**Background**

A maker of rack servers needs an 800 W hot-plug power supply: a slide-in module that turns mains into 12 V. Two modules share the load in each server. A technician standing behind the rack must be able to change either one while the server runs. Volume is 200,000 a year.

The maker assembles and tests electronics. It buys from machining, moulding, casting, stamping, extrusion, converting, plating, heat-treatment and circuit-board suppliers, and from component distributors.

**Goals**

- Output: 800 W at 12 V (67 A), plus 12 V standby at 2.5 A, from 100 to 240 V.
- A failed module must not pull down its partner.
- One-handed swap without tools; release force 5 to 20 N.
- The module cannot be released while its cord is plugged in. Plugs may be as slim as 16 mm.
- Withstand a 100 N withdrawal pull with a margin of 1.5, and a 50 N pull on the cord.
- At most 90 W of waste heat at full load on 100 V.
- The module moves its own air, from the connector end to the outer face. Air enters at up to 40 °C and warms by 15 K at most.

**Constraints**

- Module section: 68 x 40.4 mm, each ±0.3.
- Nothing stands more than 32 mm ahead of the outer face. Mass 1 kg at most.
- Server socket: takes a board edge 52 wide and 1.6 thick, its underside 5 above the module's underside and its tip 196.8 behind the outer face.
- Latching slot in the bay's right wall: 37.4 above the underside, locking edge 7 behind the outer face. It takes a catch standing out 2 to 3 mm, which must draw in flush for removal.
- Key rib in the bay's upper left corner: 3.2 wide and 3.3 high, from 153 behind the outer face to the rear.
- Mains inlet: IEC 60320 C14, 10 A.
- IEC 62368-1: creepage 5 mm from mains to output and 2.5 mm to earth; no access for a 12 mm test finger.
- Dry indoor use.

---

**What the ratings ask for**

At 100 V the inlet carries about (800 + 30 + 90) / 100 = 9.2 A, so a 10 A C14 is enough if the current is drawn in phase with the voltage. That calls for a boost stage. Carrying off 90 W with a 15 K rise takes 90 / (1.13 x 1005 x 15) = 5.3 l/s of air at 40 °C. The mechanical loads are 100 N on the grip and 50 N on the cord.

**Fan and inlet side by side**

The outer face is 68 wide and must hold an air outlet, the inlet, a light and a release. A 40 mm fan beside an inlet lying flat (flange 30.6) needs 70.6 mm. With the inlet upright (23.2) the pair needs 63.2, so it stands upright, and the light and release go above it.

The fan is still too tall for a closed case: 0.8 mm sheet leaves 38.0 between floor and roof. A 30 mm fan would fit but has only 56 % of the face area. I keep the 40 x 28 fan and cut floor and roof away around it, so its own frame closes the duct. It draws air through the unit and blows it out through a guard in the front panel. The guard's gaps are at most 9.3 mm wide, and its hub covers only the fan's still centre.

**A case of two angles**

The base has the floor, the left wall and a low right lip. The cover has the roof, the right wall and a left lip. A tray with both walls and a flat lid would be simpler, but the latch is fixed inside the right wall and hangs down over the panel's face. It can only come from above, into a panel slot that is open at the top, so its wall belongs to the cover.

Three hooks on the cover pass through the base's lip and reach 0.8 over the floor. A squeezing hand therefore presses on the case and not on the board. Screws and rivets in the outer faces are countersunk, so the walls slide freely.

The sheet is galvanised steel. Base and cover weigh about 0.25 kg; aluminium would save some 0.16 kg that the mass limit doesn't ask for.

**A catch that passes over the inlet**

The natural place for a sliding catch is beside the inlet, but only 1.8 mm lies between the inlet's body and the wall. A 0.8 strip that moves 2.3 needs 3.1. The latch therefore runs above the inlet as a flat plate, carried by a spring leaf riveted to the wall further back.

One piece of 0.8 stainless strip forms the leaf, the catch, the arm to the thumb tab and a finger beside the plug. The catch stands out 2.3, with a ramp for insertion and a square face against withdrawal. The thumb moves the tab about 5 mm to the left, until the plate meets the end of the panel's slot. The catch then moves at least 2.5 and is flush.

I estimate 10 N at the tab. At the first rivet hole, where 15.4 of the leaf's height is left, that gives 10 x 76 / (15.4 x 0.8² / 6) = 460 MPa, too much for soft strip, so the latch is hardened to 50 HRC.

The finger stands 0.9 from a 16 mm plug. That lets the catch move only about 0.6 of the 2.3 it needs.

**Where the pull goes**

The handle is rigid glass-filled nylon with an opening of 32.4 x 20.5 for two fingers. With 100 N at mid-span its bar sees 100 x 38.2 / 4 = 955 N·mm on a section modulus of about 40 mm³, or 24 MPa.

Each foot is screwed to a steel ear that takes 50 N. The screw bears on 4.0 mm of nylon with 50 / (2.5 x 4.0) = 5 MPa, and the 1.45 mm of ear ahead of its hole sees 50 / (2 x 1.45 x 0.8) = 22 MPa in shear. The left ear is part of the panel's side flange. It sits 15 mm below its screws, so there are two, 8.5 apart, and the turning load is 50 x 15 / 8.5 = 88 N on each. The right ear belongs to a channel between fan and inlet, screwed to floor and roof. Its web is 24 deep along the pull and sees (50 x 38 / 4) / (0.8 x 24² / 6) = 6 MPa.

**One board from inlet to socket**

The main board's own end is the card edge, so 67 A crosses no extra connector. Power passes the fuse, filter, bridge, boost stage (400 V), resonant half-bridge, transformer and rectifiers. Isolation MOSFETs open on reverse current, to protect the partner module. Two upright cards hold the controls.

The board's edge is 2.2 from the left wall and 1.4 from the base's lip, less than the 2.5 required. A 0.4 film therefore lies under the board and turns up at both sides. Another film lines the roof over the boost choke, which comes within 0.9 of it, and over the bulk capacitor.

**Two ways out for the heat**

The bridge, the boost diode and three MOSFETs lose 15 + 3.5 + 8 + 2 x 2.7 = 32 W. They share one extruded sink on the left. The roof film ends in a flap that closes the way over the bulk capacitor and turns air into the fins. The output rectifiers sit under the board and press into a soft pad on the floor, which saves a second sink.

**Processes at 200,000 a year**

- **Sheet parts:** progressive dies. One thickness and one bend radius serve all the case parts, and drawn, tapped collars replace nuts. The inlet's cut-out ends 0.1 from a bend, so that edge is shaved after bending.
- **Latch:** formed soft in a progressive die, then hardened.
- **Handle and tab:** injection moulded, the tab directly onto the latch.
- **Films, pads and labels:** cut with steel-rule dies.
- **Sink:** sawn from extrusion, drilled and tapped.
- **Boards:** four layers, reflowed and then wave soldered.

The fan, inlet, light, magnetics, power devices, leads and fasteners are bought.

**Order of assembly**

1. Screw the devices to the sink, fit the sink, cards and large parts to the board, and solder.
2. Clinch six standoffs and set the earth bush in the base. Lay in the film and soft pad, then screw the board down.
3. Build the front: fan, light, bracket, handle and wired inlet. Fix it with three side screws and one floor screw.
4. Screw down the earth lug, push on the mains receptacles and plug in the thin leads.
5. Stick the roof film into the cover; rivet in the latch and the rear grille.
6. Lower the cover 3 mm to the right of its place, slide it home and fit six screws.
7. Test earth bond and insulation, burn in, label.

**Check against the brief**

- **Section:** width met in the bay; 68.0 over the walls, 68.1 with the side label. The panel is 40.4 high, but the roof behind the fan only 39.6, under the 40.1 allowed; whether the bay needs that height all along is to be asked of the buyer; if it does, the roof needs raised beads 0.8 high. Ahead of the bay, the handle's left foot brings the overall width to 68.3, the limit itself. That leaves nothing for tolerance, so the foot and its screw's head must come in.
- **Projection:** met, 28.5 of 32.
- **Mass:** estimated 0.77 kg without the boards' small parts; to be weighed.
- **Socket, slot and key rib:** met as drawn. The board's edge is 52 x 1.6, 5.0 up, its tip at 196.8; the catch is 37.4 up, its face at 7.2; the key corner is free over 3.5 x 3.6 from 152.
- **Output, standby and protection of the partner:** the isolation MOSFETs and other small parts aren't in the model yet; to be tested on mains.
- **Waste heat:** estimated 80 W; to be tested.
- **Air:** estimated 8.7 l/s against 5.3; to be tested, with device temperatures at 40 °C.
- **Release:** flush travel met as drawn, 2.5 against 2.3, though the tolerances of panel and cover must still be added up against the 0.2 left; one hand and no tool; force to be tested.
- **Cord interlock:** met by clearance for a 16 mm plug; how far a hard push bends the arm is to be tested. A plug over 17.8 mm springs the finger aside, the price of blocking slim ones. This stays open: the buyer must name the widest plug, and the latch's stress with it must be worked out.
- **100 N pull:** met from grip to case by the sums above, with more than 1.5 in hand: 24 MPa in nylon that bears some 60 when moist and warm, 22 in shear in steel that yields in shear from about 80; the catch's hold is to be tested.
- **50 N on the cord:** to be tested. Only 1.6 mm of panel is left below the inlet, so the right flange and the handle's foot must help. The panel's bending between them is to be calculated before release.
- **Creepage:** not shown, as the model has no copper yet. The board must be laid out with a 6 mm barrier to the output and 2.5 to earth; the assembled unit is to be tested.
- **Test finger:** met for 12 mm; openings are at most 9.3 wide at the guard, 4.5 in the grille and 7.0 high below it.
- **Environment:** dry indoor use only; nothing is sealed against liquid.

design.py (build123d, millimetres) builds the pieces and their assembly, and ends with product, the parts list, where each made piece names the folder of its shop programs. Its other words: bodies: what moves as one, the first standing still; joins: how the copies of a body hold; joints: a tree, each at 0 in the pose drawn; stops: copies that meet at the end of a range; cables: drawn only; order: each copy with the way it comes from, and how far; show: about six seconds of the product at work; stands: false if it is held, hung or bolted down; mounted: what a wall, door or bench holds; part_of: the larger machine; limbs: a latch, tab or flap that bends as part of its piece; yearly: how many are made in a year; spec: the ratings, loads, sizes and flows of such a product; tools: tool points with their payload. Part 1 of 2:

FILE: design.py
"""800 W hot-plug server power supply. The panel's face is y = 0; the unit slides into its bay toward +y."""
from itertools import pairwise
from math import cos, radians, sin, tan

from build123d import *


# Case
WIDTH, HEIGHT, LENGTH = 68, 40.4, 185
T, BEND_R = 0.8, 0.8  # all sheet metal
BEND = T + BEND_R
FLOOR, ROOF = 0, 39.6  # outer faces; nothing stands below the floor, which slides in the bay
SKIRT = 0.6  # lower edge of the right wall, and of the panel under the inlet
SIDE = WIDTH / 2
INNER = SIDE - T
FLAT = INNER - BEND  # where the flanges of panel and grille begin to bend
WALL_TOP = 39.2
KEY_Y, KEY_X, KEY_Z = 152, -30.5, 36  # the corner that keys the unit to its bay
RELIEF, PLAY = 1.2, 0.3  # beside a bend; between stamped pieces
HOOK_YS, HOOK_W, HOOK_Z, HOOK_TIP = (28, 98, 169), 7, FLOOR + T + 0.1, 30.4
HOOK_SLOT = 31.2  # where the base's slots begin: the hooks reach past them and stand on the floor
BASE_LIP, COVER_LIP = 6.5, 31  # heights of their free edges
LIP_NOTCH = (40, 35)  # y and z: the cover's lip closes clear of the fan's leads
RIB_Y, RIB_Z, RIB_L, RIB_W, EMBOSS_H = 8, 17.3, 14, 1.4, 0.7
DIMPLE, DIMPLE_D = (29.5, 2.8), 1.6  # set back from the edge
SLIT, SLIT_L, SLIT_W = (179.5, 5), 5, 1.2
M3, M3_CLEAR, COLLAR_H = 3, 3.4, 1  # a drawn collar gives 1.8 of thread, which strips near 1,400 N against 800 N of preload
SINK_D, SINK_CONE = 5.4, 120  # countersink of the case screws
RIVET_D, RIVET_HOLE, RIVET_HEAD, RIVET_BORE = 3.5, 3.6, 4.6, 2.9
FRONT_SCREW = (4.5, 33.8)  # y and z, as for all that goes through a side wall
LATCH_RIVETS = [(53.6, 30.2), (63.8, 30.2)]
GRILLE_FIXINGS = [(179.8, 31), (179.8, 16)]
COVER_SCREWS = [(45, 34.4), (140, 34.4)]

# Fan and guard: a fan 40 seat
FAN_X, FAN_Z, FAN, FAN_DEPTH, FAN_PITCH, FAN_CORNER = -12.2, HEIGHT / 2, 40, 28, 32, 4
FAN_BORE, FAN_HUB, FAN_HOLE, STATOR, VANES, BLADES = 38, 24, 3.5, 11, 8, 5
GROOVE_Z, GROOVE_W, GROOVE_DEPTH, LEAD_D = 10.8, 3.2, 2.6, 1.2  # for the fan's leads
FAN_HOLES = [(u * FAN_PITCH / 2, v * FAN_PITCH / 2) for u in (-1, 1) for v in (-1, 1)]
FAN_RIGHT, FAN_REAR = FAN_X + FAN / 2 + 0.4, T + FAN_DEPTH + 1  # edges of its cut-outs
FAN_SCREW_D, FAN_SCREW_L, FAN_SCREW_HOLE, WASHER_D, WASHER_T = 4, 10, 4.3, 8, 1
GUARD_HUB, GUARD_FLATS, SPOKE_CENTRE, SPOKE_R, SPOKE_W = 21.4, 36.8, (-13.3, 14), 25.4, 1.6
PANEL_SCREWS = [(16, FAN_Z - 14), (16, FAN_Z + 14), (24.5, FAN_Z + 14)]  # the upper two keep the ear's flange from turning
PANEL_FLANGES = (28, 12)  # left and right

# Handle
HANDLE_Z, HANDLE_W, HANDLE_REACH, HANDLE_T, ARM_W, BAR_W, HANDLE_CHAMFER = 19.2, 44, 28.5, 5, 5.8, 8, 3
FOOT_L, FOOT_H, FOOT_FLAT = 8.2, 12, 2.8
POCKET_WALL, POCKET_DEPTH, GRIP_W = 1.2, 1.7, 21
EAR_L, EAR_H, EAR_SCREW_Y, EAR_HOLE, EAR_PILOT = 7, 8.4, -4.2, 2.7, 2.1
EAR_X = INNER + FAN_X  # outer faces, from the fan's axis
BRACKET_X, BRACKET_FLANGE, BRACKET_Y, BRACKET_L = FAN_X + EAR_X - T / 2, 9.5, 3, 24  # carries the right ear
FLOOR_SCREW, ROOF_SCREW = Location((13.5, 22, FLOOR), (180, 0, 0)), Location((13.5, 12.4, ROOF))

# Inlet, IEC 60320 C14, and status light
INLET_X, INLET_Z, INLET_FLANGE, INLET_PROUD, INLET_CUT, INLET_DEPTH = 21.8, 15.6, (23.2, 30.6), 2.5, (19.4, 26.8), 16
INLET_R, INLET_RECESS, INLET_FLOOR, INLET_TAB = 2, (16.3, 24.25), 14.5, 6
PRESS = 0.06  # interference of pins, tabs and clinched heads
INLET_PINS = {"live": (-2, 7), "neutral": (-2, -7), "earth": (2, 0)}
LED_X, LED_Z, LED_HOLE, HOLDER_D, HOLDER_L = 14.6, 35.6, 4.4, 6, 2.8

# Latch
LATCH_Z, LATCH_LEFT, LATCH_RIGHT, LATCH_R, SLOT_Z = 37, 21.6, 32.2, 1.2, 36.6
LEAF_FRONT, LEAF_NECK, LEAF_ROOT, LEAF_END, LEAF_H, LEAF_SET, NECK_R = 17, 33, 49, 69, 19, 0.8, 5
CATCH_Y, CATCH_L, CATCH_OUT = 7.2, 8.2, 2.3
DROP_YS, SHELF_Z, SHELF_ROOT, SHELF_REAR, SHELF_FRONT = (-1.6, -2.8), 34.4, -5, -11.5, -17
FINGER_X, FINGER_END, LIP_Z, LIP_H, LIP_OUT = 31.1, 19.6, 20.8, 10.2, 2.4  # 0.9 from a C13 plug 16 thick; one over 17.8 springs it aside
TAB_X, TAB_W, TAB_L, TAB_T, PAD_H, PRONG_W, PRONG_L = 18.3, 9.6, 11.4, 4, 6, 5.4, 9
LATCH_SWING = 3.8  # degrees about the leaf's root: 3.2 at the panel, which draws the catch 0.5 inside the wall
SLOT_END = LATCH_LEFT - (LEAF_ROOT - T / 2) * sin(radians(LATCH_SWING))

# Labels, left blank: middle and size
LABEL_T, HUB_LABEL_D = 0.1, 20.2
RATING_LABEL, NOTICE_LABEL, SERIAL_LABEL = ((-0.8, 111), (51, 121)), ((20.2, 10.5), (21, 10)), ((129, 33.6), (22, 7.2))

# Rear grille, liners and board
GRILLE_BOTTOM, GRILLE_FLANGE, VENT, VENT_PITCH, VENTS = 7.8, 9, 4.5, 5.3, (11, 5)
STANDOFF_D, STANDOFF_L, STANDOFF_PLAY = 4.2, 5, 0.02  # the barrel drops through its hole, and only the head is pressed in
EARTH_SCREW, EARTH_THREAD, EARTH_CLEAR = (24, 26.8), 3.5, 3.7  # the least terminal for 10 A, IEC 62368-1
EARTH_POST_D, EARTH_POST_L, SPIGOT_D, SPIGOT_HOLE, SPIGOT_FLARE = 7, 4, 5.4, 5.5, 6.6
LOCK_WASHER_T, LUG_T, LUG_REACH, LUG_BARREL = 0.5, 0.8, 9, 4
BOARD_W, BOARD_T, BOARD_FRONT, BOARD_REAR = 62, 1.6, 31.5, 184
BOARD_Z = FLOOR + STANDOFF_L
DECK = BOARD_Z + BOARD_T
EDGE_W, EDGE_TIP = 52, 196.8
BOARD_SCREWS = [(-27, 36), (26.5, 54.6), (-27, 130), (26.5, 130.5), (-27, 179), (27, 179)]
LINER_T, LINER_R, LINER_FRONT, LINER_REAR, LINER_TOP, LINER_NOTCH = 0.4, 2, 30.5, 161, 28, 16
ROOF_LINER_X, ROOF_LINER_W, ROOF_LINER_T, ROOF_LINER_FRONT, BAFFLE_Y, BAFFLE_Z = 14.5, 28, 0.25, 45, 125, 25
RECTIFIER_ROW, GAP_PAD, GAP_PAD_T = (-13, 165.8), (35, 8), 4.5  # the rectifiers under the board sink 1.3 into the pad

# Heat sink and upright cards
SINK_X, SINK_Y, SINK_L, SINK_PLATE, SINK_FOOT, UNDERCUT = -17.5, 92, 67, 4, 4.5, 2.5
PAD_T, PAD_EDGES, DEVICE_HOLE_Z, BRIDGE_T, TO220_TAB = 0.3, (0.5, 20), 16, 3.5, 2.6
FIN_T, FIN_PITCH, SCREW_GAP = 1, 2.6, 4.4
FIN_ZS = [DEVICE_HOLE_Z + side * (SCREW_GAP / 2 + k * FIN_PITCH) for side, ks in ((-1, (2, 1, 0)), (1, range(6))) for k in ks]
FIN_LEFT, FIN_RIGHT = [13.5] * 6 + [11.3] * 3, [0] * 4 + [11.3] * 3 + [17] * 2  # they clear the cover's lip, the devices and the control card
CHANNEL_W, CHANNEL_Z = 6, FIN_ZS[-2] + FIN_T / 2
SINK_SCREWS = [(SINK_X - (SINK_PLATE + FIN_LEFT[0]) / 2, y) for y in (78, 112)]
PROBE_Y, PROBE_HOLE, PROBE_L = 81.5, 2.5, 8  # between the two hottest devices
DEVICE_X = SINK_X + PAD_T
DEVICE_YS = {"D1": 70, "Q1": 87, "D2": 98, "Q2": 109, "Q3": 120}
CONTROL_CARD, MANAGEMENT_CARD, CARD_T, CARD_OFFSET, HEADER_Z = (34, 25.5), (28, 30), 1.2, 3.8, 4
LIGHT_PLUG, PROBE_PLUG = (2.5, 26), (9.7, 26)  # on the management card
SIGNAL_D = 0.8  # their triple-insulated leads suit the contacts of JST SH and GH
PITCH = 2.54
BLADE, BLADE_H, RECEPTACLE, RECEPTACLE_Z = (0.8, 4.8), 8, (4.4, 7.4, 17), 1.5  # flat quick-connect, IEC 61210

# Leads of the large parts, in the order of their pin numbers: diameter and places
LEAD_PLAY, LEAD_OUT = 0.3, 1.2
BLADE_LEADS = 1.1, [(0, -1.75), (0, 1.75)]
FUSE_LEADS = 1, [(12.5, 0), (-12.5, 0)]
FILTER_LEADS = 1, [(2.5, -6.5), (-2.5, -6.5), (-2.5, 6.5), (2.5, 6.5)]
BOOST_LEADS = 1.1, [(-6, -5), (-6, 5)]
BULK_LEADS = 1.2, [(-5, 22.5), (5, 22.5)]
BRIDGE_LEADS = 1.3, [(2.5, k * PITCH) for k in (-3, -1, 1, 3)]  # GBU: flat leads, in holes of 1.6
MOSFET_LEADS = 0.9, [(2.5, -PITCH), (6.2, 0), (2.5, PITCH)]  # the drain is cranked forward, for creepage
DIODE_LEADS = 0.9, [(2.5, -PITCH), (2.5, PITCH)]
MAIN_LEADS = 1.7, [(-4, -12), (4, -12)] + [(x + k * 3, 11.5) for x in (-11, 0, 11) for k in (-1, 0, 1)]
STANDBY_LEADS = 0.7, [(k * 4.5, -6) for k in (-1.5, -0.5, 0.5, 1.5)] + [(-2.5, 6), (2.5, 6)]
CONTROL_LEADS = 0.7, [(0, k * PITCH) for k in range(-6, 7) if k != 4]  # the blank way sets the high-side drive apart
MANAGEMENT_LEADS = 0.7, [(x, (k - 4.5) * PITCH) for k in range(10) for x in (-PITCH, 0)]
SITES = {  # reference: piece, place on the board, leads
    "J3": ("Mains tab", (26.3, 36), BLADE_LEADS),
    "J6": ("Mains tab", (26.3, 45), BLADE_LEADS),
    "F1": ("Fuse", (8, 34.3), FUSE_LEADS),
    "L1": ("Filter choke", (1.5, 47.5), FILTER_LEADS),
    "L2": ("Filter choke", (-17, 42), FILTER_LEADS),
    "L3": ("Boost choke", (13.5, 68.5), BOOST_LEADS),
    "C3": ("Bulk capacitor", (16, 103.5), BULK_LEADS),  # 5 free over its vent
    "T1": ("Main transformer", (-13, 147), MAIN_LEADS),
    "T2": ("Standby transformer", (22, 146), STANDBY_LEADS),
    "J4": ("Control header", (-5.5, 97), CONTROL_LEADS),
    "J5": ("Management header", (17.6, 169), MANAGEMENT_LEADS),
    "D1": ("Bridge rectifier", (DEVICE_X, DEVICE_YS["D1"]), BRIDGE_LEADS),
    "D2": ("Boost diode", (DEVICE_X, DEVICE_YS["D2"]), DIODE_LEADS),
    "Q1": ("Boost MOSFET", (DEVICE_X, DEVICE_YS["Q1"]), MOSFET_LEADS),
    **{q: ("Power MOSFET", (DEVICE_X, DEVICE_YS[q]), MOSFET_LEADS) for q in ("Q2", "Q3")},
}
FAN_PLUG = (26.7, 169.7)

UP = (Align.CENTER, Align.CENTER, Align.MIN)
DOWN = (Align.CENTER, Align.CENTER, Align.MAX)
CORNER = (Align.MIN,) * 3


def section(*points, t=T, r=BEND_R):
    """The section of a bent sheet, from the corners of its middle line."""
    with BuildSketch() as bent:
        with BuildLine():
            start = Vector(points[0])
            for corner, after in pairwise(map(Vector, points[1:])):
                into, out = (corner - start).normalized(), (after - corner).normalized()
                setback = (r + t / 2) * tan(radians(into.get_angle(out) / 2))
                Line(start, corner - into * setback)
                start = corner + out * setback
                TangentArc(corner - into * setback, start, tangent=into)
            Line(start, points[-1])
        trace(line_width=t)
    return bent.sketch


def on_wall(x, places, facing):
    """Places (y, z) on a side wall at x, with their z axis along +x or -x."""
    return [Location((x, y, z), (0, 90 * facing, 0)) for y, z in places]


def on_panel(x, y, z):
    """A place whose z axis points out of the panel."""
    return Location((x, y, z), (90, 0, 0))


def collar():
    with BuildPart() as drawn:
        Cylinder((M3 + T) / 2, COLLAR_H, align=UP)
    return drawn.part


def emboss(length, width):
    """A bead with walls at 45 degrees and a flat top of this size."""
    with BuildPart() as bead:
        with BuildSketch(Plane.XY.offset(EMBOSS_H)):
            SlotOverall(length, width) if length > width else Circle(width / 2)
        extrude(amount=-EMBOSS_H, taper=-45)
    return bead.part


def make_base():
    with BuildPart() as base:
        with BuildSketch(Plane.XZ):
            add(section((T / 2 - SIDE, WALL_TOP), (T / 2 - SIDE, FLOOR + T / 2), (INNER - T / 2, FLOOR + T / 2), (INNER - T / 2, BASE_LIP)))
        extrude(amount=-LENGTH)
        with BuildSketch():  # room for the fan and the panel
            Polygon((-FLAT, 0), (SIDE, 0), (SIDE, PANEL_FLANGES[1] + PLAY), (FLAT - PLAY, PANEL_FLANGES[1] + PLAY), (FLAT - PLAY, T),
                    (FAN_RIGHT, T), (FAN_RIGHT, FAN_REAR), (-FLAT, FAN_REAR), align=None)
        extrude(amount=HEIGHT, mode=Mode.SUBTRACT)
        with Locations((-SIDE, KEY_Y, KEY_Z - BEND - 0.4)):
            Box(T, LENGTH, HEIGHT, align=CORNER, mode=Mode.SUBTRACT)
        with BuildSketch(Plane.XZ.offset(-LENGTH)):  # ledge of the key corner
            add(section((T / 2 - SIDE, COVER_LIP), (T / 2 - SIDE, KEY_Z - T / 2), (KEY_X - 0.1, KEY_Z - T / 2)))
        extrude(amount=LENGTH - KEY_Y - RELIEF)
        with BuildSketch():  # slots for the cover's hooks
            with Locations(*[(HOOK_SLOT, y) for y in HOOK_YS]):
                Rectangle(SIDE, HOOK_W + 2 * PLAY, align=(Align.MIN, Align.CENTER))
        extrude(amount=HOOK_Z + BEND, mode=Mode.SUBTRACT)
        with Locations(*[(x, y, FLOOR) for x, y in BOARD_SCREWS]):
            Hole((STANDOFF_D + STANDOFF_PLAY) / 2, T)
        with Locations(Location((*EARTH_SCREW, FLOOR), (180, 0, 0))):
            CounterSinkHole(SPIGOT_HOLE / 2, SPIGOT_FLARE / 2, T, SINK_CONE)
        with Locations(*on_wall(-SIDE, PANEL_SCREWS + COVER_SCREWS + GRILLE_FIXINGS, -1), FLOOR_SCREW):
            CounterSinkHole(M3_CLEAR / 2, SINK_D / 2, T, SINK_CONE)
    return base.part


def make_cover():
    wall = SIDE - T / 2
    with BuildPart() as cover:
        with BuildSketch(Plane.XZ):
            add(section((T / 2 - INNER, COVER_LIP), (T / 2 - INNER, ROOF - T / 2), (wall, ROOF - T / 2), (wall, SKIRT)))
        extrude(amount=-LENGTH)
        with BuildSketch():  # room for the fan
            with Locations((FAN_RIGHT, FAN_REAR)):
                RectangleRounded(WIDTH, WIDTH, 1.5, align=Align.MAX)
        extrude(amount=HEIGHT, mode=Mode.SUBTRACT)
        with BuildSketch(Plane.YZ):
            with Locations(LIP_NOTCH):
                RectangleRounded(HEIGHT, HEIGHT, 1.5, align=Align.MAX)
        extrude(amount=-SIDE, mode=Mode.SUBTRACT)
        with Locations((KEY_X + BEND + 0.4 - WIDTH, KEY_Y, 0)):
            Box(WIDTH, LENGTH, HEIGHT, align=CORNER, mode=Mode.SUBTRACT)
        with BuildSketch(Plane.XZ.offset(-LENGTH)):  # lip of the key corner
            add(section((KEY_X + T / 2, KEY_Z - T), (KEY_X + T / 2, ROOF - T / 2), (0, ROOF - T / 2)))
        extrude(amount=LENGTH - KEY_Y - RELIEF)
        with Locations((LATCH_RIGHT, CATCH_Y - 0.4, SLOT_Z)):  # window for the catch
            Box(SIDE, CATCH_L + 0.8, HEIGHT, align=CORNER, mode=Mode.SUBTRACT)
        for y in HOOK_YS:
            with Locations((wall, y, 0)):
                Box(T, HOOK_W + 2 * RELIEF, HOOK_Z + BEND + 1, align=UP, mode=Mode.SUBTRACT)
            with BuildSketch(Plane.XZ.offset(-y)):
                add(section((wall, BASE_LIP), (wall, HOOK_Z + T / 2), (HOOK_TIP, HOOK_Z + T / 2)))
            extrude(amount=HOOK_W / 2, both=True)
        with BuildSketch(Plane.YZ.offset(INNER)):
            with Locations(SLIT):
                SlotOverall(SLIT_L, SLIT_W)
        extrude(amount=T, mode=Mode.SUBTRACT)
        for depth, mode in ((T, Mode.ADD), (0, Mode.SUBTRACT)):
            with Locations(*on_wall(SIDE - depth, [(RIB_Y, RIB_Z)], -1)):  # keys into the panel's flange
                add(emboss(RIB_L, RIB_W), mode=mode)
            with Locations(Location((*DIMPLE, ROOF - depth), (180, 0, 0))):  # keeps the latch down
                add(emboss(DIMPLE_D, DIMPLE_D), mode=mode)
        with Locations(*on_wall(T - INNER, COVER_SCREWS, 1)):
            add(collar())
            Hole(M3 / 2, COLLAR_H)
        with Locations(*on_wall(SIDE, [FRONT_SCREW], 1), ROOF_SCREW):
            CounterSinkHole(M3_CLEAR / 2, SINK_D / 2, T, SINK_CONE)
        with Locations(*on_wall(SIDE, LATCH_RIVETS + GRILLE_FIXINGS, 1)):
            CounterSinkHole(RIVET_HOLE / 2, RIVET_HEAD / 2, T, SINK_CONE)
    return cover.part


def guard_windows():
    """Four windows between swept spokes, about the fan's axis."""
    with BuildSketch() as spoke:
        with Locations(SPOKE_CENTRE):
            Circle(SPOKE_R + SPOKE_W / 2)
            Circle(SPOKE_R - SPOKE_W / 2, mode=Mode.SUBTRACT)
        Rectangle(FAN / 2, FAN / 2, align=Align.MIN, mode=Mode.INTERSECT)
    with BuildSketch() as windows:
        Circle(FAN / 2)
        Rectangle(GUARD_FLATS, GUARD_FLATS, mode=Mode.INTERSECT)
        Circle(GUARD_HUB / 2, mode=Mode.SUBTRACT)
        with PolarLocations(0, 4):
            add(spoke.sketch, mode=Mode.SUBTRACT)
        with Locations(*FAN_HOLES):
            Circle(WASHER_D / 2 - 0.6, mode=Mode.SUBTRACT)
        offset(amount=-0.7)
        offset(amount=0.7)
    return windows.sketch


def ear():
    """One of the handle's ears, in y and z."""
    with BuildSketch() as lug:
        with Locations((0, HANDLE_Z)):
            RectangleRounded(2 * EAR_L, EAR_H, 1)
        with Locations((EAR_SCREW_Y, HANDLE_Z)):
            Circle(EAR_HOLE / 2, mode=Mode.SUBTRACT)
    return lug.sketch


def make_front_panel():
    with BuildPart() as panel:
        with BuildSketch(Plane.XZ) as plate:
            Polygon((-FLAT, FLOOR), (FAN_RIGHT, FLOOR), (FAN_RIGHT, SKIRT), (FLAT, SKIRT), (FLAT, SLOT_Z), (SLOT_END, SLOT_Z),
                    (SLOT_END, ROOF - T), (FAN_RIGHT, ROOF - T), (FAN_RIGHT, HEIGHT), (-FLAT, HEIGHT), align=None)
            fillet(plate.vertices().group_by(Axis.Y)[-1], 1)
            fillet(plate.vertices().group_by(Axis.Y)[0], 0.5)
            with Locations((FAN_X, FAN_Z)):
                add(guard_windows(), mode=Mode.SUBTRACT)
                with Locations(*FAN_HOLES):
                    Circle(FAN_SCREW_HOLE / 2, mode=Mode.SUBTRACT)
            with Locations((BRACKET_X, HANDLE_Z)):  # the right ear comes through here
                Rectangle(T + 2 * PLAY, EAR_H + 2 * PLAY, mode=Mode.SUBTRACT)
            with Locations((INLET_X, INLET_Z)):
                RectangleRounded(*INLET_CUT, INLET_R, mode=Mode.SUBTRACT)
            with Locations((LED_X, LED_Z)):
                Circle(LED_HOLE / 2, mode=Mode.SUBTRACT)
        extrude(amount=-T)
        for side, low, high, depth in zip((-1, 1), (SKIRT + 2, SKIRT), (WALL_TOP, SLOT_Z), PANEL_FLANGES):  # the right flange and the handle's right foot take the cord's pull
            with BuildSketch(Plane.XY.offset(low)):
                add(section((side * (FLAT - 0.05), T / 2), (side * (INNER - T / 2), T / 2), (side * (INNER - T / 2), depth)))
            extrude(amount=high - low)
        with BuildSketch(Plane.YZ.offset(INNER)):  # takes the cover's rib
            with Locations((RIB_Y, RIB_Z)):
                SlotOverall(RIB_L + 2 * (EMBOSS_H + PLAY), RIB_W + 2 * (EMBOSS_H + PLAY), rotation=90)
        extrude(amount=-T, mode=Mode.SUBTRACT)
        with Locations((-INNER, 0, HANDLE_Z)):  # the left ear is lanced from the guard's window, and stays in line with the flange
            Box(10, 2 * BEND + 0.8, EAR_H + 2, mode=Mode.SUBTRACT)
        with BuildSketch(Plane.YZ.offset(-INNER)):  # a slit below the ear parts the flange, so that each corner has its own bend and is screwed by itself
            with Locations((0, HANDLE_Z - EAR_H / 2)):
                Rectangle(PANEL_FLANGES[0], 1, align=(Align.MIN, Align.MAX))
        extrude(amount=T, mode=Mode.SUBTRACT)
        with BuildSketch(Plane.YZ.offset(-INNER)):
            add(ear())
        extrude(amount=T)
        with Locations(*on_wall(T - INNER, PANEL_SCREWS, 1), *on_wall(INNER - T, [FRONT_SCREW], -1)):
            add(collar())
            Hole(M3 / 2, COLLAR_H)
    return panel.part

def make_handle_bracket():
    """A channel between fan and inlet that takes the handle's pull to floor and roof."""
    low, high, tip = FLOOR + 1.5 * T, ROOF - 1.5 * T, BRACKET_X + BRACKET_FLANGE
    with BuildPart() as bracket:
        with BuildSketch(Plane.XZ.offset(-BRACKET_Y)):
            add(section((tip, low), (BRACKET_X, low), (BRACKET_X, high), (tip, high)))
        extrude(amount=-BRACKET_L)
        with BuildSketch(Plane.YZ.offset(BRACKET_X)):
            with Locations((T, HANDLE_Z)):
                Rectangle(BRACKET_Y, 3 * EAR_H, align=(Align.MIN, Align.CENTER))
            add(ear())
        extrude(amount=T / 2, both=True)
        with Locations(*[screw * Pos(0, 0, -2 * T) * Rot(180, 0, 0) for screw in (FLOOR_SCREW, ROOF_SCREW)]):
            add(collar())
            Hole(M3 / 2, COLLAR_H)
    return bracket.part


def make_rear_grille():
    x, y, top, ledge = INNER - T / 2, LENGTH - T / 2, ROOF - T, KEY_Z - BEND
    with BuildPart() as grille:
        with BuildSketch(Plane.XY.offset(GRILLE_BOTTOM + 4)):
            add(section((-x, LENGTH - GRILLE_FLANGE), (-x, y), (x, y), (x, LENGTH - GRILLE_FLANGE)))
        extrude(amount=ledge - GRILLE_BOTTOM - 4)
        with BuildSketch(Plane.XZ.offset(-LENGTH)):
            with Locations((0, (GRILLE_BOTTOM + top) / 2)):
                RectangleRounded(2 * FLAT, top - GRILLE_BOTTOM, 1)
            with Locations((KEY_X + BEND, ledge)):
                Rectangle(WIDTH, HEIGHT, align=(Align.MAX, Align.MIN), mode=Mode.SUBTRACT)
        extrude(amount=T)
        vents = [Pos(0, (GRILLE_BOTTOM + top) / 2) * place for place in GridLocations(VENT_PITCH, VENT_PITCH, *VENTS)]
        del vents[VENTS[1] - 1]  # none beside the key corner
        with BuildSketch(Plane.XZ.offset(-LENGTH)):
            with Locations(*vents):
                RectangleRounded(VENT, VENT, 0.5)
        extrude(amount=T, mode=Mode.SUBTRACT)
        with Locations(*on_wall(T - INNER, GRILLE_FIXINGS, 1)):
            add(collar())
            Hole(M3 / 2, COLLAR_H)
        with Locations(*on_wall(INNER, GRILLE_FIXINGS, 1)):
            Hole(RIVET_HOLE / 2, T)
    return grille.part


def make_latch():
    pad_x, leaf_x, plate_z = INNER - T / 2, INNER - T / 2 - LEAF_SET, LATCH_Z + T / 2
    bend = T + LATCH_R
    neck_x, finger_root = leaf_x - bend, FINGER_X - bend
    prong_left, prong_right = TAB_X - PRONG_W / 2, TAB_X + PRONG_W / 2
    with BuildPart() as latch:
        with BuildSketch(Plane.XY.offset(LATCH_Z - LATCH_R)):  # the leaf, set off the wall so that it can be preloaded
            add(section((pad_x, LEAF_END), (pad_x, LEAF_ROOT), (leaf_x, LEAF_NECK + 2 * NECK_R + 1), (leaf_x, LEAF_FRONT), r=10))
        extrude(amount=-LEAF_H)
        with Locations(*on_wall(INNER, [(LEAF_NECK + NECK_R, LATCH_Z - LATCH_R)], 1)):
            Hole(NECK_R)  # a wide round relief where the bend ends spreads the thumb's force
        with BuildSketch(Plane.XZ.offset(-LEAF_FRONT)):
            add(section((leaf_x, LATCH_Z - 4), (leaf_x, plate_z), (neck_x - 1, plate_z), r=LATCH_R))
        extrude(amount=LEAF_FRONT - LEAF_NECK)
        with BuildSketch(Plane.XY.offset(LATCH_Z)):  # plate with the heel that rests on the wall, and the catch
            Polygon((LATCH_LEFT, 0), (LATCH_RIGHT, 0), (LATCH_RIGHT, 1), (INNER, 2), (INNER, CATCH_Y), (SIDE + CATCH_OUT, CATCH_Y),
                    (SIDE + CATCH_OUT, CATCH_Y + 1.6), (INNER, CATCH_Y + CATCH_L), (neck_x, CATCH_Y + CATCH_L), (neck_x, LEAF_NECK),
                    (neck_x - 5, LEAF_NECK), (LATCH_LEFT, LEAF_FRONT), align=None)
        extrude(amount=T)
        with BuildSketch(Plane.YZ.offset(LATCH_LEFT)):  # down the face of the panel
            add(section((1, plate_z), (DROP_YS[0], plate_z), (DROP_YS[1], SHELF_Z), (SHELF_ROOT, SHELF_Z), r=LATCH_R))
        extrude(amount=LATCH_RIGHT - LATCH_LEFT)
        with BuildSketch(Plane.XY.offset(SHELF_Z)):  # shelf, and the prong that carries the tab
            Polygon((LATCH_LEFT, SHELF_ROOT), (prong_left, SHELF_FRONT + 2), (prong_left, SHELF_FRONT - PRONG_L), (prong_right, SHELF_FRONT - PRONG_L),
                    (prong_right, SHELF_FRONT), (finger_root, SHELF_FRONT), (finger_root, SHELF_REAR + RELIEF), (LATCH_RIGHT, SHELF_ROOT), align=None)
            with Locations((TAB_X, SHELF_FRONT - PRONG_L / 2)):
                Circle(1, mode=Mode.SUBTRACT)  # keys the moulding
        extrude(amount=T / 2, both=True)
        with BuildSketch(Plane.XZ.offset(-SHELF_REAR)):  # this finger meets a fitted plug, so the cord must come out first
            add(section((finger_root - 1, SHELF_Z), (FINGER_X, SHELF_Z), (FINGER_X, FINGER_END), r=LATCH_R))
        extrude(amount=SHELF_REAR - SHELF_FRONT)
        with BuildSketch(Plane.XY.offset(LIP_Z)):
            rear, front = SHELF_REAR + bend - T / 2, SHELF_FRONT - 0.7
            add(section((FINGER_X + LIP_OUT, rear), (FINGER_X, rear), (FINGER_X, front), (FINGER_X + 1.4, front - 1.4), r=LATCH_R))
        extrude(amount=LIP_H)
        lips = [latch.faces().sort_by_distance((FINGER_X + LIP_OUT, y, LIP_Z + LIP_H / 2))[0] for y in (rear, front - LIP_OUT)]
        tip = latch.faces().sort_by(Axis.Z)[0]
        fillet([e for end in (*lips, tip) for e in end.edges().sort_by(SortBy.LENGTH)[:2]], 0.7)  # no sharp corner meets the hand
        with Locations(*on_wall(INNER, LATCH_RIVETS, 1)):
            Hole(RIVET_HOLE / 2, T)
    return latch.part


TAB_PLACE = Location((TAB_X, SHELF_FRONT, SHELF_Z))


def make_release_tab():
    face = TAB_W / 2
    with BuildPart() as tab:
        with BuildSketch(Plane.XZ) as outline:  # flares out to the thumb pad
            Polygon((-face, 0), (face, 0), (face, PAD_H / 2), (face - 0.8, PAD_H / 2), (face - 2, TAB_T / 2), (-face, TAB_T / 2), align=None)
            mirror(about=Plane.XZ)
        extrude(amount=TAB_L)
        fillet(tab.edges().filter_by(Axis.Z).group_by(Axis.X)[0], 0.8)
        with BuildSketch(Plane.YZ.offset(-face + 1.8)):  # a ramp on each flat
            Polygon((0, -TAB_T / 2), (-8, -TAB_T / 2 - 0.7), (-8, TAB_T / 2 + 0.7), (0, TAB_T / 2), align=None)
        extrude(amount=3.4)
        with BuildSketch(Plane.YZ.offset(face)):
            with Locations((-TAB_L / 2, 0)), GridLocations(1.7, 1.9, 6, 3):
                Circle(0.5)
        extrude(amount=-0.25, taper=30, mode=Mode.SUBTRACT)
        add(TAB_PLACE.inverse() * make_latch(), mode=Mode.SUBTRACT)
    return tab.part


def make_handle():
    out, inside, bar = HANDLE_W / 2, HANDLE_W / 2 - ARM_W, BAR_W - HANDLE_REACH
    knee = HANDLE_CHAMFER - HANDLE_REACH
    with BuildPart() as handle:
        with BuildSketch():
            Polygon((0, -HANDLE_REACH), (out - HANDLE_CHAMFER, -HANDLE_REACH), (out, knee), (out, -1), (inside, -1), (inside, bar), (0, bar), align=None)
            mirror(about=Plane.YZ)
        extrude(amount=HANDLE_T / 2, both=True, taper=1)
        fillet([e for k in (0, -1) for e in handle.edges().group_by(Axis.Z)[k] if e.center().Y < knee + 0.1], 0.5)
        with BuildSketch():  # square feet, seated on the panel
            with Locations((out - ARM_W / 2, -FOOT_L / 2), (ARM_W / 2 - out, -FOOT_L / 2)):
                Rectangle(ARM_W, FOOT_L)
        extrude(amount=FOOT_H / 2, both=True, taper=0.6)
        with BuildSketch(Plane.XZ):
            Polygon((-inside, HANDLE_T / 2), (inside, HANDLE_T / 2), (out - FOOT_FLAT, FOOT_H / 2), (FOOT_FLAT - out, FOOT_H / 2), align=None)
            mirror(about=Plane.XZ)
        extrude(amount=FOOT_L, mode=Mode.SUBTRACT)
        with BuildSketch():  # seats of the ears
            with Locations((EAR_X - T, 0)):
                Rectangle(ARM_W, EAR_L + 0.2, align=(Align.MIN, Align.MAX))
            mirror(about=Plane.YZ)
        extrude(amount=EAR_H / 2 + 0.1, both=True, mode=Mode.SUBTRACT)
        with Locations(*on_wall(0, [(EAR_SCREW_Y, 0)], 1)):
            Hole(EAR_PILOT / 2, HANDLE_W)
        near, far = bar - POCKET_WALL, POCKET_WALL - HANDLE_REACH
        with BuildSketch(mode=Mode.PRIVATE) as pockets:  # a diagonal rib parts the arm's pocket from the bar's
            Polygon((inside + POCKET_WALL, -FOOT_L - 1.5), (inside + POCKET_WALL, bar - 0.5), (out - POCKET_WALL, knee + 1),
                    (out - POCKET_WALL, -FOOT_L - 1.5), align=None)
            Polygon((GRIP_W / 2 + POCKET_WALL, far), (out - HANDLE_CHAMFER - 0.5, far), (out - 2, knee - 0.3),
                    (inside - 0.2, near), (GRIP_W / 2 + POCKET_WALL, near), align=None)
            fillet(pockets.vertices(), 0.4)
            mirror(about=Plane.YZ)
        for side, faces in ((1, pockets.faces()), (-1, pockets.faces().sort_by(Axis.Y)[:2])):  # the arms are whole underneath
            extrude([Pos(0, 0, side * HANDLE_T / 2) * f for f in faces], POCKET_DEPTH, (0, 0, -side), mode=Mode.SUBTRACT)
        with Locations((0, bar - BAR_W / 2, -HANDLE_T / 2)):
            Box(GRIP_W, near - far, 2 * (HANDLE_T - 1.6), mode=Mode.SUBTRACT)  # cores the grip from below
        with Locations((0, bar - BAR_W / 2, HANDLE_T / 2)), GridLocations(0, 2.2, 1, 3):
            Box(GRIP_W, 1.2, 0.8, mode=Mode.SUBTRACT)
    return handle.part


def make_liner():
    left, right, z = 0.1 + LINER_T / 2 - INNER, INNER - T - 0.4 - LINER_T / 2, FLOOR + T + LINER_T / 2  # the right fold clears the base's lip
    with BuildPart() as liner:
        with BuildSketch(Plane.XZ.offset(-LINER_FRONT)):
            add(section((left, LINER_TOP), (left, z), (right, z), (right, LINER_TOP), t=LINER_T, r=LINER_R))
        extrude(amount=LINER_FRONT - LINER_REAR)
        with Locations((0, 0, LINER_NOTCH)):  # clears the latch
            Box(SIDE, LEAF_END + 2, HEIGHT, align=CORNER, mode=Mode.SUBTRACT)
        with Locations(*[(HOOK_TIP - RELIEF, y, z) for y in HOOK_YS if y < LINER_REAR]):  # clears the cover's hooks
            Box(SIDE, HOOK_W + 2 * RELIEF, 2 * (LINER_R + LINER_T), align=(Align.MIN, Align.CENTER, Align.CENTER), mode=Mode.SUBTRACT)
        with Locations(*[(x, y, z) for x, y in BOARD_SCREWS if y < LINER_REAR]):
            Hole(STANDOFF_D / 2 + PLAY, LINER_T)
    return liner.part


def make_roof_liner():
    """Insulates the cover from the bulk capacitor and the boost choke; its flap turns the air into the sink's fins."""
    z = ROOF - T - ROOF_LINER_T / 2
    with BuildPart() as liner:
        with BuildSketch(Plane.YZ.offset(ROOF_LINER_X)):
            add(section((ROOF_LINER_FRONT, z), (BAFFLE_Y, z), (BAFFLE_Y, BAFFLE_Z), t=ROOF_LINER_T, r=1))
        extrude(amount=ROOF_LINER_W / 2, both=True)
    return liner.part


def sheet(*size, t=LABEL_T):
    with BuildPart() as film:
        with BuildSketch():
            RectangleRounded(*size, 1) if len(size) == 2 else Circle(size[0] / 2)
        extrude(amount=t)
    return film.part


def make_gap_pad():  # leads the rectifiers' heat into the floor
    return sheet(*GAP_PAD, t=GAP_PAD_T)


def make_rating_label():
    return sheet(*RATING_LABEL[1])


def make_notice_label():
    return sheet(*NOTICE_LABEL[1])


def make_serial_label():
    return sheet(*SERIAL_LABEL[1])


def make_hub_label():
    return sheet(HUB_LABEL_D)


def sink_section():
    """The devices bolt to x = 0; their screws run out between two fins. The thin leads lie in the channel on top."""
    with BuildSketch() as profile:
        Rectangle(SINK_PLATE, CHANNEL_Z, align=(Align.MAX, Align.MIN))
        Rectangle(FIN_LEFT[0], SINK_FOOT, align=(Align.MAX, Align.MIN))
        Rectangle(UNDERCUT, UNDERCUT, align=(Align.MAX, Align.MIN), mode=Mode.SUBTRACT)  # creepage from the earthed foot to the devices' pads
        for z, left, right in zip(FIN_ZS, FIN_LEFT, FIN_RIGHT):
            with Locations((-left, z)):
                Rectangle(left + right, FIN_T, align=(Align.MIN, Align.CENTER))
        with Locations((-CHANNEL_W / 2, CHANNEL_Z)):
            Rectangle(CHANNEL_W + 2 * FIN_T, FIN_PITCH, align=(Align.CENTER, Align.MIN))
            Rectangle(CHANNEL_W, FIN_PITCH, align=(Align.CENTER, Align.MIN), mode=Mode.SUBTRACT)
        fillet(profile.vertices(), 0.4)
    return profile.sketch


def make_heat_sink():
    with BuildPart() as sink:
        with BuildSketch(Plane.XZ):
            add(sink_section())
        extrude(amount=SINK_L / 2, both=True)
        with Locations(*on_wall(0, [(y - SINK_Y, DEVICE_HOLE_Z) for y in DEVICE_YS.values()], 1)):
            Hole(M3 / 2, SINK_PLATE)
        with Locations(*[(x - SINK_X, y - SINK_Y, 0) for x, y in SINK_SCREWS]):
            Hole(M3 / 2, SINK_FOOT)
        with Locations((-SINK_PLATE / 2, PROBE_Y - SINK_Y, CHANNEL_Z)):
            Hole(PROBE_HOLE / 2, PROBE_L)
    return sink.part


def make_thermal_pad():
    with BuildPart() as pad:
        with BuildSketch():
            with Locations((0, sum(PAD_EDGES) / 2)):
                RectangleRounded(SINK_L, PAD_EDGES[1] - PAD_EDGES[0], 1)
            with Locations(*[(y - SINK_Y, DEVICE_HOLE_Z) for y in DEVICE_YS.values()]):
                Circle(M3_CLEAR / 2, mode=Mode.SUBTRACT)
        extrude(amount=PAD_T)
    return pad.part


def board_outline():
    with BuildSketch() as outline:
        with Locations((0, BOARD_FRONT)):
            Rectangle(BOARD_W, BOARD_REAR - BOARD_FRONT, align=(Align.CENTER, Align.MIN))
            Rectangle(EDGE_W, EDGE_TIP - BOARD_FRONT, align=(Align.CENTER, Align.MIN))
        fillet(outline.vertices().filter_by_position(Axis.Y, 0, BOARD_REAR), 1)
        chamfer(outline.vertices().group_by(Axis.Y)[-1], 1)
    return outline.sketch


def make_main_board():
    with BuildPart() as board:
        with BuildSketch():
            add(board_outline())
            with Locations(*BOARD_SCREWS, *SINK_SCREWS):
                Circle(1.6, mode=Mode.SUBTRACT)
            for _, place, (d, places) in SITES.values():
                with Locations(place), Locations(*places):
                    Circle((d + LEAD_PLAY) / 2, mode=Mode.SUBTRACT)
        extrude(amount=BOARD_T)
    return board.part


def card_outline(size):
    with BuildSketch() as outline:
        RectangleRounded(*size, 1, align=(Align.CENTER, Align.MIN))
    return outline.sketch


def card_leads(pattern):
    """Where the pins of a right-angle header meet its card."""
    return pattern[0], [(-y, HEADER_Z - x) for x, y in pattern[1]]


def upright_card(size, pattern):
    d, places = card_leads(pattern)
    with BuildPart() as card:
        with BuildSketch():
            add(card_outline(size))
            with Locations(*places):
                Circle((d + LEAD_PLAY) / 2, mode=Mode.SUBTRACT)
        extrude(amount=CARD_T)
    return card.part


def make_control_card():
    return upright_card(CONTROL_CARD, CONTROL_LEADS)


def make_management_card():
    return upright_card(MANAGEMENT_CARD, MANAGEMENT_LEADS)


# Bought parts


def swept_blades(count, start, z, height, twist, sweep, tip):
    """Thin blades round the fan's hub, each lofted from its root to its tip."""
    with BuildPart() as blade:
        for radius, angle in ((FAN_HUB / 2 - 1, start), (tip + 1, start + sweep)):
            with BuildSketch(Plane((radius * cos(radians(start)), radius * sin(radians(start)), z), (0, 0, 1), (cos(radians(start)), sin(radians(start)), 0))):
                with Locations((0, -radius * sin(radians(angle - start)))):
                    Rectangle(height / cos(radians(twist)), 0.7, rotation=twist)
        loft()
        with Locations((0, 0, z)):
            Cylinder(tip, 2 * height, mode=Mode.INTERSECT)
    return [blade.part.rotate(Axis.Z, 360 / count * k) for k in range(count)]


def make_fan_frame():
    """The outlet face lies on z = 0, the frame below it."""
    with BuildPart() as pockets:
        with BuildSketch(Plane.XY.offset(-11.4), Plane.XY.offset(-20.4)):
            with PolarLocations(FAN / 2, 4), GridLocations(0, 25.4, 1, 2):
                Rectangle(6.4, 7.4)
            Circle(FAN / 2, mode=Mode.SUBTRACT)
        extrude(amount=-6.6)
    with BuildPart() as frame:
        with BuildSketch():
            RectangleRounded(FAN, FAN, FAN_CORNER)
        extrude(amount=-FAN_DEPTH)
        chamfer(frame.edges().group_by(Axis.Z)[-1], 0.5)  # clears the panel's bend
        Hole(FAN_BORE / 2)
        add(pockets.part, mode=Mode.SUBTRACT)
        with Locations((-FAN / 2, GROOVE_Z, 0)):
            Box(2 * GROOVE_DEPTH, GROOVE_W, FAN_DEPTH, align=DOWN, mode=Mode.SUBTRACT)
            Box(12, GROOVE_W, 6, align=DOWN, mode=Mode.SUBTRACT)
        with Locations((0, 0, -1)):
            Cylinder(FAN_HUB / 2, STATOR - 1, align=DOWN)
        add(swept_blades(VANES, 10, -6, 9, 8, 28, FAN_BORE / 2 + 0.5))
        with Locations(*FAN_HOLES):
            Hole(FAN_HOLE / 2)
    return frame.part


def make_fan_rotor():
    top, depth = -STATOR - 0.5, FAN_DEPTH - STATOR - 1
    with BuildPart() as rotor:
        with Locations((0, 0, top)):
            Cylinder(FAN_HUB / 2, depth, align=DOWN)
        fillet(rotor.edges().sort_by(Axis.Z)[0], 1.5)
        add(swept_blades(BLADES, 0, top - depth / 2 + 0.5, depth - 4, -42, 10, FAN_BORE / 2 - 0.6))
    return rotor.part


def make_inlet():
    w, h = INLET_RECESS[0] / 2, INLET_RECESS[1] / 2
    with BuildPart() as inlet:
        with BuildSketch():
            RectangleRounded(*INLET_FLANGE, 1.2)
        extrude(amount=INLET_PROUD)
        fillet(inlet.edges().group_by(Axis.Z)[-1], 0.4)
        with BuildSketch():
            RectangleRounded(INLET_CUT[0] - 0.2, INLET_CUT[1] - 0.2, INLET_R)
        extrude(amount=-INLET_DEPTH)
        with BuildSketch(Plane.XY.offset(INLET_PROUD)) as recess:
            Polygon((-w, -h), (w - 4.6, -h), (w, 4.6 - h), (w, h - 4.6), (w - 4.6, h), (-w, h), align=None)
            fillet(recess.vertices(), 1.8)
        extrude(amount=-INLET_PROUD - INLET_FLOOR, mode=Mode.SUBTRACT)
        with Locations((0, 0, -4.5)), GridLocations(0, 15, 1, 2):  # windows that free the snaps
            Box(INLET_CUT[0], 2.4, 7, mode=Mode.SUBTRACT)
        with BuildSketch(Plane.XZ):
            edge = INLET_CUT[0] / 2
            Polygon((edge - 0.3, -T), (edge + 0.1, -T), (edge + 0.6, -T - 0.2), (edge - 0.3, -6), align=None)
            mirror(about=Plane.YZ)
        extrude(amount=5, both=True)
        with Locations(*[(x, y, -INLET_FLOOR) for x, y in INLET_PINS.values()]):
            Box(4 - PRESS, 2 - PRESS, INLET_DEPTH - INLET_FLOOR, align=DOWN, mode=Mode.SUBTRACT)
    return inlet.part


def inlet_pin(length):
    with BuildPart() as pin:
        with Locations((0, 0, -INLET_DEPTH)):
            Box(4, 2, INLET_DEPTH - INLET_FLOOR + length, align=UP)
            chamfer(pin.edges().group_by(Axis.Z)[-1], 0.5)
            Box(4.8, 0.8, INLET_TAB, align=DOWN)
    return pin.part


def make_inlet_pin():
    return inlet_pin(12)


def make_earth_pin():
    return inlet_pin(15)

def make_led_holder():
    with BuildPart() as holder:
        with BuildSketch(Plane.XZ):
            bore, seat, groove, lip = 1.55, LED_HOLE / 2 - 0.05, 1.95, -HOLDER_L - 1  # a lip snaps behind the LED's flange
            Polygon((bore, 0.9), (HOLDER_D / 2 - 0.4, 0.9), (HOLDER_D / 2, 0.5), (HOLDER_D / 2, 0), (seat, 0), (seat, -T), (seat + 0.45, -T),
                    (seat + 0.1, lip - 0.8), (groove, lip - 0.8), (bore + 0.05, lip), (groove, lip), (groove, -HOLDER_L), (bore, -HOLDER_L), align=None)
        revolve()
        with Locations((0, 0, -T / 2)):
            Box(HOLDER_D, 1, HOLDER_D, align=DOWN, mode=Mode.SUBTRACT)  # parts it into two springy legs
    return holder.part


def make_led():
    with BuildPart() as led:
        Cylinder(1.5, 5.2, align=UP)
        fillet(led.edges().sort_by(Axis.Z)[-1], 1.45)
        Cylinder(1.9, 1, align=UP)
        with GridLocations(PITCH, 0, 2, 1):
            Box(0.5, 0.5, 4, align=DOWN)
    return led.part


def cross_recess(span, depth):
    with BuildPart() as recess:
        with BuildSketch():
            Rectangle(span, span / 4.5)
            Rectangle(span / 4.5, span)
        extrude(amount=-depth)
        Cone(span / 5, span / 2 + 0.1, depth, align=DOWN, mode=Mode.INTERSECT)
    return recess.part


def pan_screw(d, length, head, height):
    with BuildPart() as screw:
        Cylinder(head / 2, height, align=UP)
        fillet(screw.edges().sort_by(Axis.Z)[-1], height * 0.55)
        Cylinder(d / 2, length, align=DOWN)
        chamfer(screw.edges().sort_by(Axis.Z)[0], d / 8)
        with Locations((0, 0, height)):
            add(cross_recess(head * 0.6, height * 0.7), rotation=(0, 0, 30), mode=Mode.SUBTRACT)
    return screw.part


def make_fan_screw():
    return pan_screw(FAN_SCREW_D, FAN_SCREW_L, 6.6, 2.6)


def make_handle_screw():  # loaded in shear only; its tip shows inside the foot
    return pan_screw(2.5, 6, 5.6, 1)


def make_sink_screw():
    return pan_screw(M3, 6, 5.6, 2.4)


def make_earth_screw():
    return pan_screw(EARTH_THREAD, 5, 7, 2.6)


def captive_washer_screw(length):
    """A spring washer, pressed flat, on a plain one, which bears on the work."""
    with BuildPart() as screw:
        Cylinder(3, 0.5, align=UP)
        Cylinder(2.7, 1.2, align=UP)
        with Locations((0, 0, 1.2)):
            add(pan_screw(M3, length, 5.6, 2.4))
    return screw.part


def make_board_screw():
    return captive_washer_screw(6)


def make_device_screw():
    return captive_washer_screw(8)


def cone_depth(head, shank):
    return (head - shank) / 2 * cos(radians(SINK_CONE / 2)) / sin(radians(SINK_CONE / 2))


def make_case_screw():
    with BuildPart() as screw:
        Cone(M3 / 2, SINK_D / 2, cone_depth(SINK_D, M3), align=DOWN)
        Cylinder(M3 / 2, 4, align=DOWN)
        add(cross_recess(2.8, 1.4), mode=Mode.SUBTRACT)
    return screw.part


def make_rivet():
    """As set, through two sheets."""
    with BuildPart() as rivet:
        Cone(RIVET_D / 2, RIVET_HEAD / 2, cone_depth(RIVET_HEAD, RIVET_D), align=DOWN)
        Cylinder(RIVET_D / 2, 2 * T, align=DOWN)
        with Locations((0, 0, -2 * T)):
            Cylinder(RIVET_HEAD / 2 + 0.2, 0.4, align=DOWN)
        Hole(RIVET_BORE / 2)
    return rivet.part


def ring(outside, bore, height):
    with BuildPart() as tube:
        Cylinder(outside / 2, height, align=UP)
        Hole(bore / 2)
    return tube.part


def make_fan_washer():
    return ring(WASHER_D, FAN_SCREW_HOLE, WASHER_T)


def make_standoff():
    with BuildPart() as standoff:
        Cylinder(STANDOFF_D / 2, STANDOFF_L, align=UP)
        Cylinder((STANDOFF_D + STANDOFF_PLAY + PRESS) / 2, T, align=UP)
        Hole(M3 / 2)
    return standoff.part


def make_earth_post():
    """As set: its serrated shoulder bites the floor, and its spigot is flared flush underneath."""
    with BuildPart() as post:
        Cone(SPIGOT_FLARE / 2, SPIGOT_D / 2, cone_depth(SPIGOT_FLARE, SPIGOT_D), align=UP)
        Cylinder(SPIGOT_D / 2, T, align=UP)
        with Locations((0, 0, T)):
            Cylinder(EARTH_POST_D / 2, EARTH_POST_L - T, align=UP)
        Hole(EARTH_THREAD / 2)
    return post.part


def make_lock_washer():
    return ring(7, EARTH_CLEAR, LOCK_WASHER_T)


def make_earth_lug():
    with BuildPart() as lug:
        add(ring(6.6, EARTH_CLEAR, LUG_T))
        with Locations((4, 0, 0)):
            Box(3, 2.8, LUG_T, align=UP)
        with Locations(*on_wall(LUG_REACH, [(0, LUG_BARREL / 2)], -1)):
            add(ring(LUG_BARREL, 2.4, 4.8))
    return lug.part


def make_sink_probe():
    with BuildPart() as probe:
        Cylinder(PROBE_HOLE / 2 - 0.05, PROBE_L - 1, align=DOWN)
    return probe.part


def leads(pattern, top):
    """Round leads from a height above the board down through it."""
    d, places = pattern
    with BuildPart() as wires:
        with Locations(*[(x, y, top) for x, y in places]):
            Cylinder(d / 2, top + BOARD_T + LEAD_OUT, align=DOWN)
    return wires.part


def make_mains_tab():
    with BuildPart() as tab:
        Box(*BLADE, BLADE_H, align=UP)
        add(leads(BLADE_LEADS, 1))
    return tab.part


def make_receptacle():
    with BuildPart() as receptacle:
        Box(*RECEPTACLE, align=UP)
        Box(BLADE[0] - PRESS, BLADE[1] - PRESS, BLADE_H, align=UP, mode=Mode.SUBTRACT)
    return receptacle.part


def wound_ring(outside, bore, thick, base, pattern, rotation):
    """A wound toroid, upright on its base."""
    with BuildPart() as choke:
        with Locations(Location((0, 0, outside / 2 + 0.8), rotation) * Pos(0, 0, -thick / 2)):
            add(ring(outside, bore, thick))
        fillet(choke.edges().filter_by(GeomType.CIRCLE), (outside - bore) / 6)
        Box(*base, 1.5, align=UP)
        add(leads(pattern, 1))
    return choke.part


def make_filter_choke():
    return wound_ring(20, 7, 10, (10, 17), FILTER_LEADS, (0, 90, 0))


def make_boost_choke():
    return wound_ring(30.5, 8.5, 20, (18, 15), BOOST_LEADS, (90, 0, 0))


def make_fuse():
    with BuildPart() as fuse:
        with Locations((0, 0, 3)):
            Cylinder(3, 21, rotation=(0, 90, 0))
            Box(2 * FUSE_LEADS[1][0][0] + 1.2, 1.2, 1.2)
        add(leads(FUSE_LEADS, 3))
    return fuse.part


def make_bulk_capacitor():
    d, length = 30, 40
    with BuildPart() as can:
        with Locations((0, 0, d / 2)):
            Cylinder(d / 2, length, rotation=(90, 0, 0))
        fillet(can.edges().filter_by(GeomType.CIRCLE), 1)
        add(leads(BULK_LEADS, d / 2))
        with Locations(*[(x, y - 1.2, d / 2) for x, y in BULK_LEADS[1]]):
            Box(1.4, 3.8, 1.4)
    return can.part


def transformer(core, coil, pattern):
    """A ferrite core round its winding, on a pin board."""
    w, depth, h = core
    with BuildPart() as unit:
        with Locations((0, 0, 1)):
            Box(w, depth * 0.7, h, align=UP)
        with Locations((0, 0, 1 + h / 2)):
            Box(coil + 1, depth, h * 0.65, mode=Mode.SUBTRACT)
            Cylinder(coil / 2, h * 0.65)
        Box(w, depth, 1, align=UP)
        add(leads(pattern, 1))
    return unit.part


def make_main_transformer():
    return transformer((35, 27, 23), 27, MAIN_LEADS)


def make_standby_transformer():
    return transformer((18, 16, 17), 14, STANDBY_LEADS)


def power_device(pattern, width, thick, tab, low):
    """A fully insulated package whose back is x = 0."""
    with BuildPart() as device:
        with Locations((0, -width / 2, low)):
            Box(tab, width, DEVICE_HOLE_Z + 3.3 - low, align=CORNER)
            Box(thick, width, DEVICE_HOLE_Z - 3.3 - low, align=CORNER)
        add(leads(pattern, low + 0.5))
        for x, y in pattern[1]:
            if x > thick:
                with Locations((x - 1.2, y, low + 0.5)):
                    Box(3.4, 1, 1)
        with Locations(*on_wall(0, [(0, DEVICE_HOLE_Z)], 1)):
            Hole(1.6, thick)
    return device.part


def make_power_mosfet():  # TO-220FP
    return power_device(MOSFET_LEADS, 10.2, 4.7, TO220_TAB, 3.4)


def make_boost_diode():  # TO-220FP
    return power_device(DIODE_LEADS, 10.2, 4.7, TO220_TAB, 3.4)


def make_bridge_rectifier():  # GBU
    return power_device(BRIDGE_LEADS, 22, BRIDGE_T, BRIDGE_T, 1)


def pin_header(pattern):
    """Right-angle pins in their strip."""
    d, places = pattern
    with BuildPart() as header:
        for x, y in places:
            with BuildLine(Plane.XZ.offset(-y)):
                FilletPolyline((x, -BOARD_T - LEAD_OUT), (x, HEADER_Z - x), (CARD_OFFSET + CARD_T + LEAD_OUT, HEADER_Z - x), radius=0.8)
            with BuildSketch(Plane((x, y, -BOARD_T - LEAD_OUT))):
                Circle(d / 2)
            sweep()
        (back, _), (_, end) = places[0], places[-1]
        with Locations((CARD_OFFSET - PITCH / 2, 0, HEADER_Z - back / 2)):
            Box(PITCH, 2 * end + PITCH, PITCH - back)
    return header.part


def make_control_header():
    return pin_header(CONTROL_LEADS)


def make_management_header():
    return pin_header(MANAGEMENT_LEADS)


def sites(piece):
    return [Location((*place, DECK)) for name, place, _ in SITES.values() if name == piece]


def on_header(ref):
    """The place of an upright card; its parts face the header."""
    x, y = SITES[ref][1]
    return Location(Plane((x + CARD_OFFSET + CARD_T, y, DECK), (0, -1, 0), (-1, 0, 0)))


PROBE = (SINK_X - SINK_PLATE / 2, PROBE_Y, DECK + CHANNEL_Z - 1)

if __name__ == "__main__":
    case_screw, rivet, standoff, board_screw = make_case_screw(), make_rivet(), make_standoff(), make_board_screw()
    fan_screw, fan_washer, handle_screw, device_screw = make_fan_screw(), make_fan_washer(), make_handle_screw(), make_device_screw()
    pin, mosfet, filter_choke, sink_screw = make_inlet_pin(), make_power_mosfet(), make_filter_choke(), make_sink_screw()
    mains_tab, receptacle = make_mains_tab(), make_receptacle()
    fan, inlet = on_panel(FAN_X, T, FAN_Z), on_panel(INLET_X, 0, INLET_Z)
    ear_screw, earth = [(EAR_SCREW_Y, HANDLE_Z)], Location((*EARTH_SCREW, FLOOR + EARTH_POST_L))
    left_screws = on_wall(-SIDE, PANEL_SCREWS + COVER_SCREWS + GRILLE_FIXINGS, -1)
    device_screws = [on_wall(DEVICE_X + (BRIDGE_T if ref == "D1" else TO220_TAB), [(y, DECK + DEVICE_HOLE_Z)], 1)[0] for ref, y in DEVICE_YS.items()]
    assembly = Compound(children=[
        Location() * make_base(),  # Base-1
        Location() * make_cover(),  # Cover-1
        Location() * make_front_panel(),  # Front panel-1
        Location() * make_handle_bracket(),  # Handle bracket-1
        Location() * make_rear_grille(),  # Rear grille-1
        Location() * make_latch(),  # Latch-1
        TAB_PLACE * make_release_tab(),  # Release tab-1
        *[place * rivet for place in on_wall(SIDE, LATCH_RIVETS + GRILLE_FIXINGS, 1)],  # Rivet
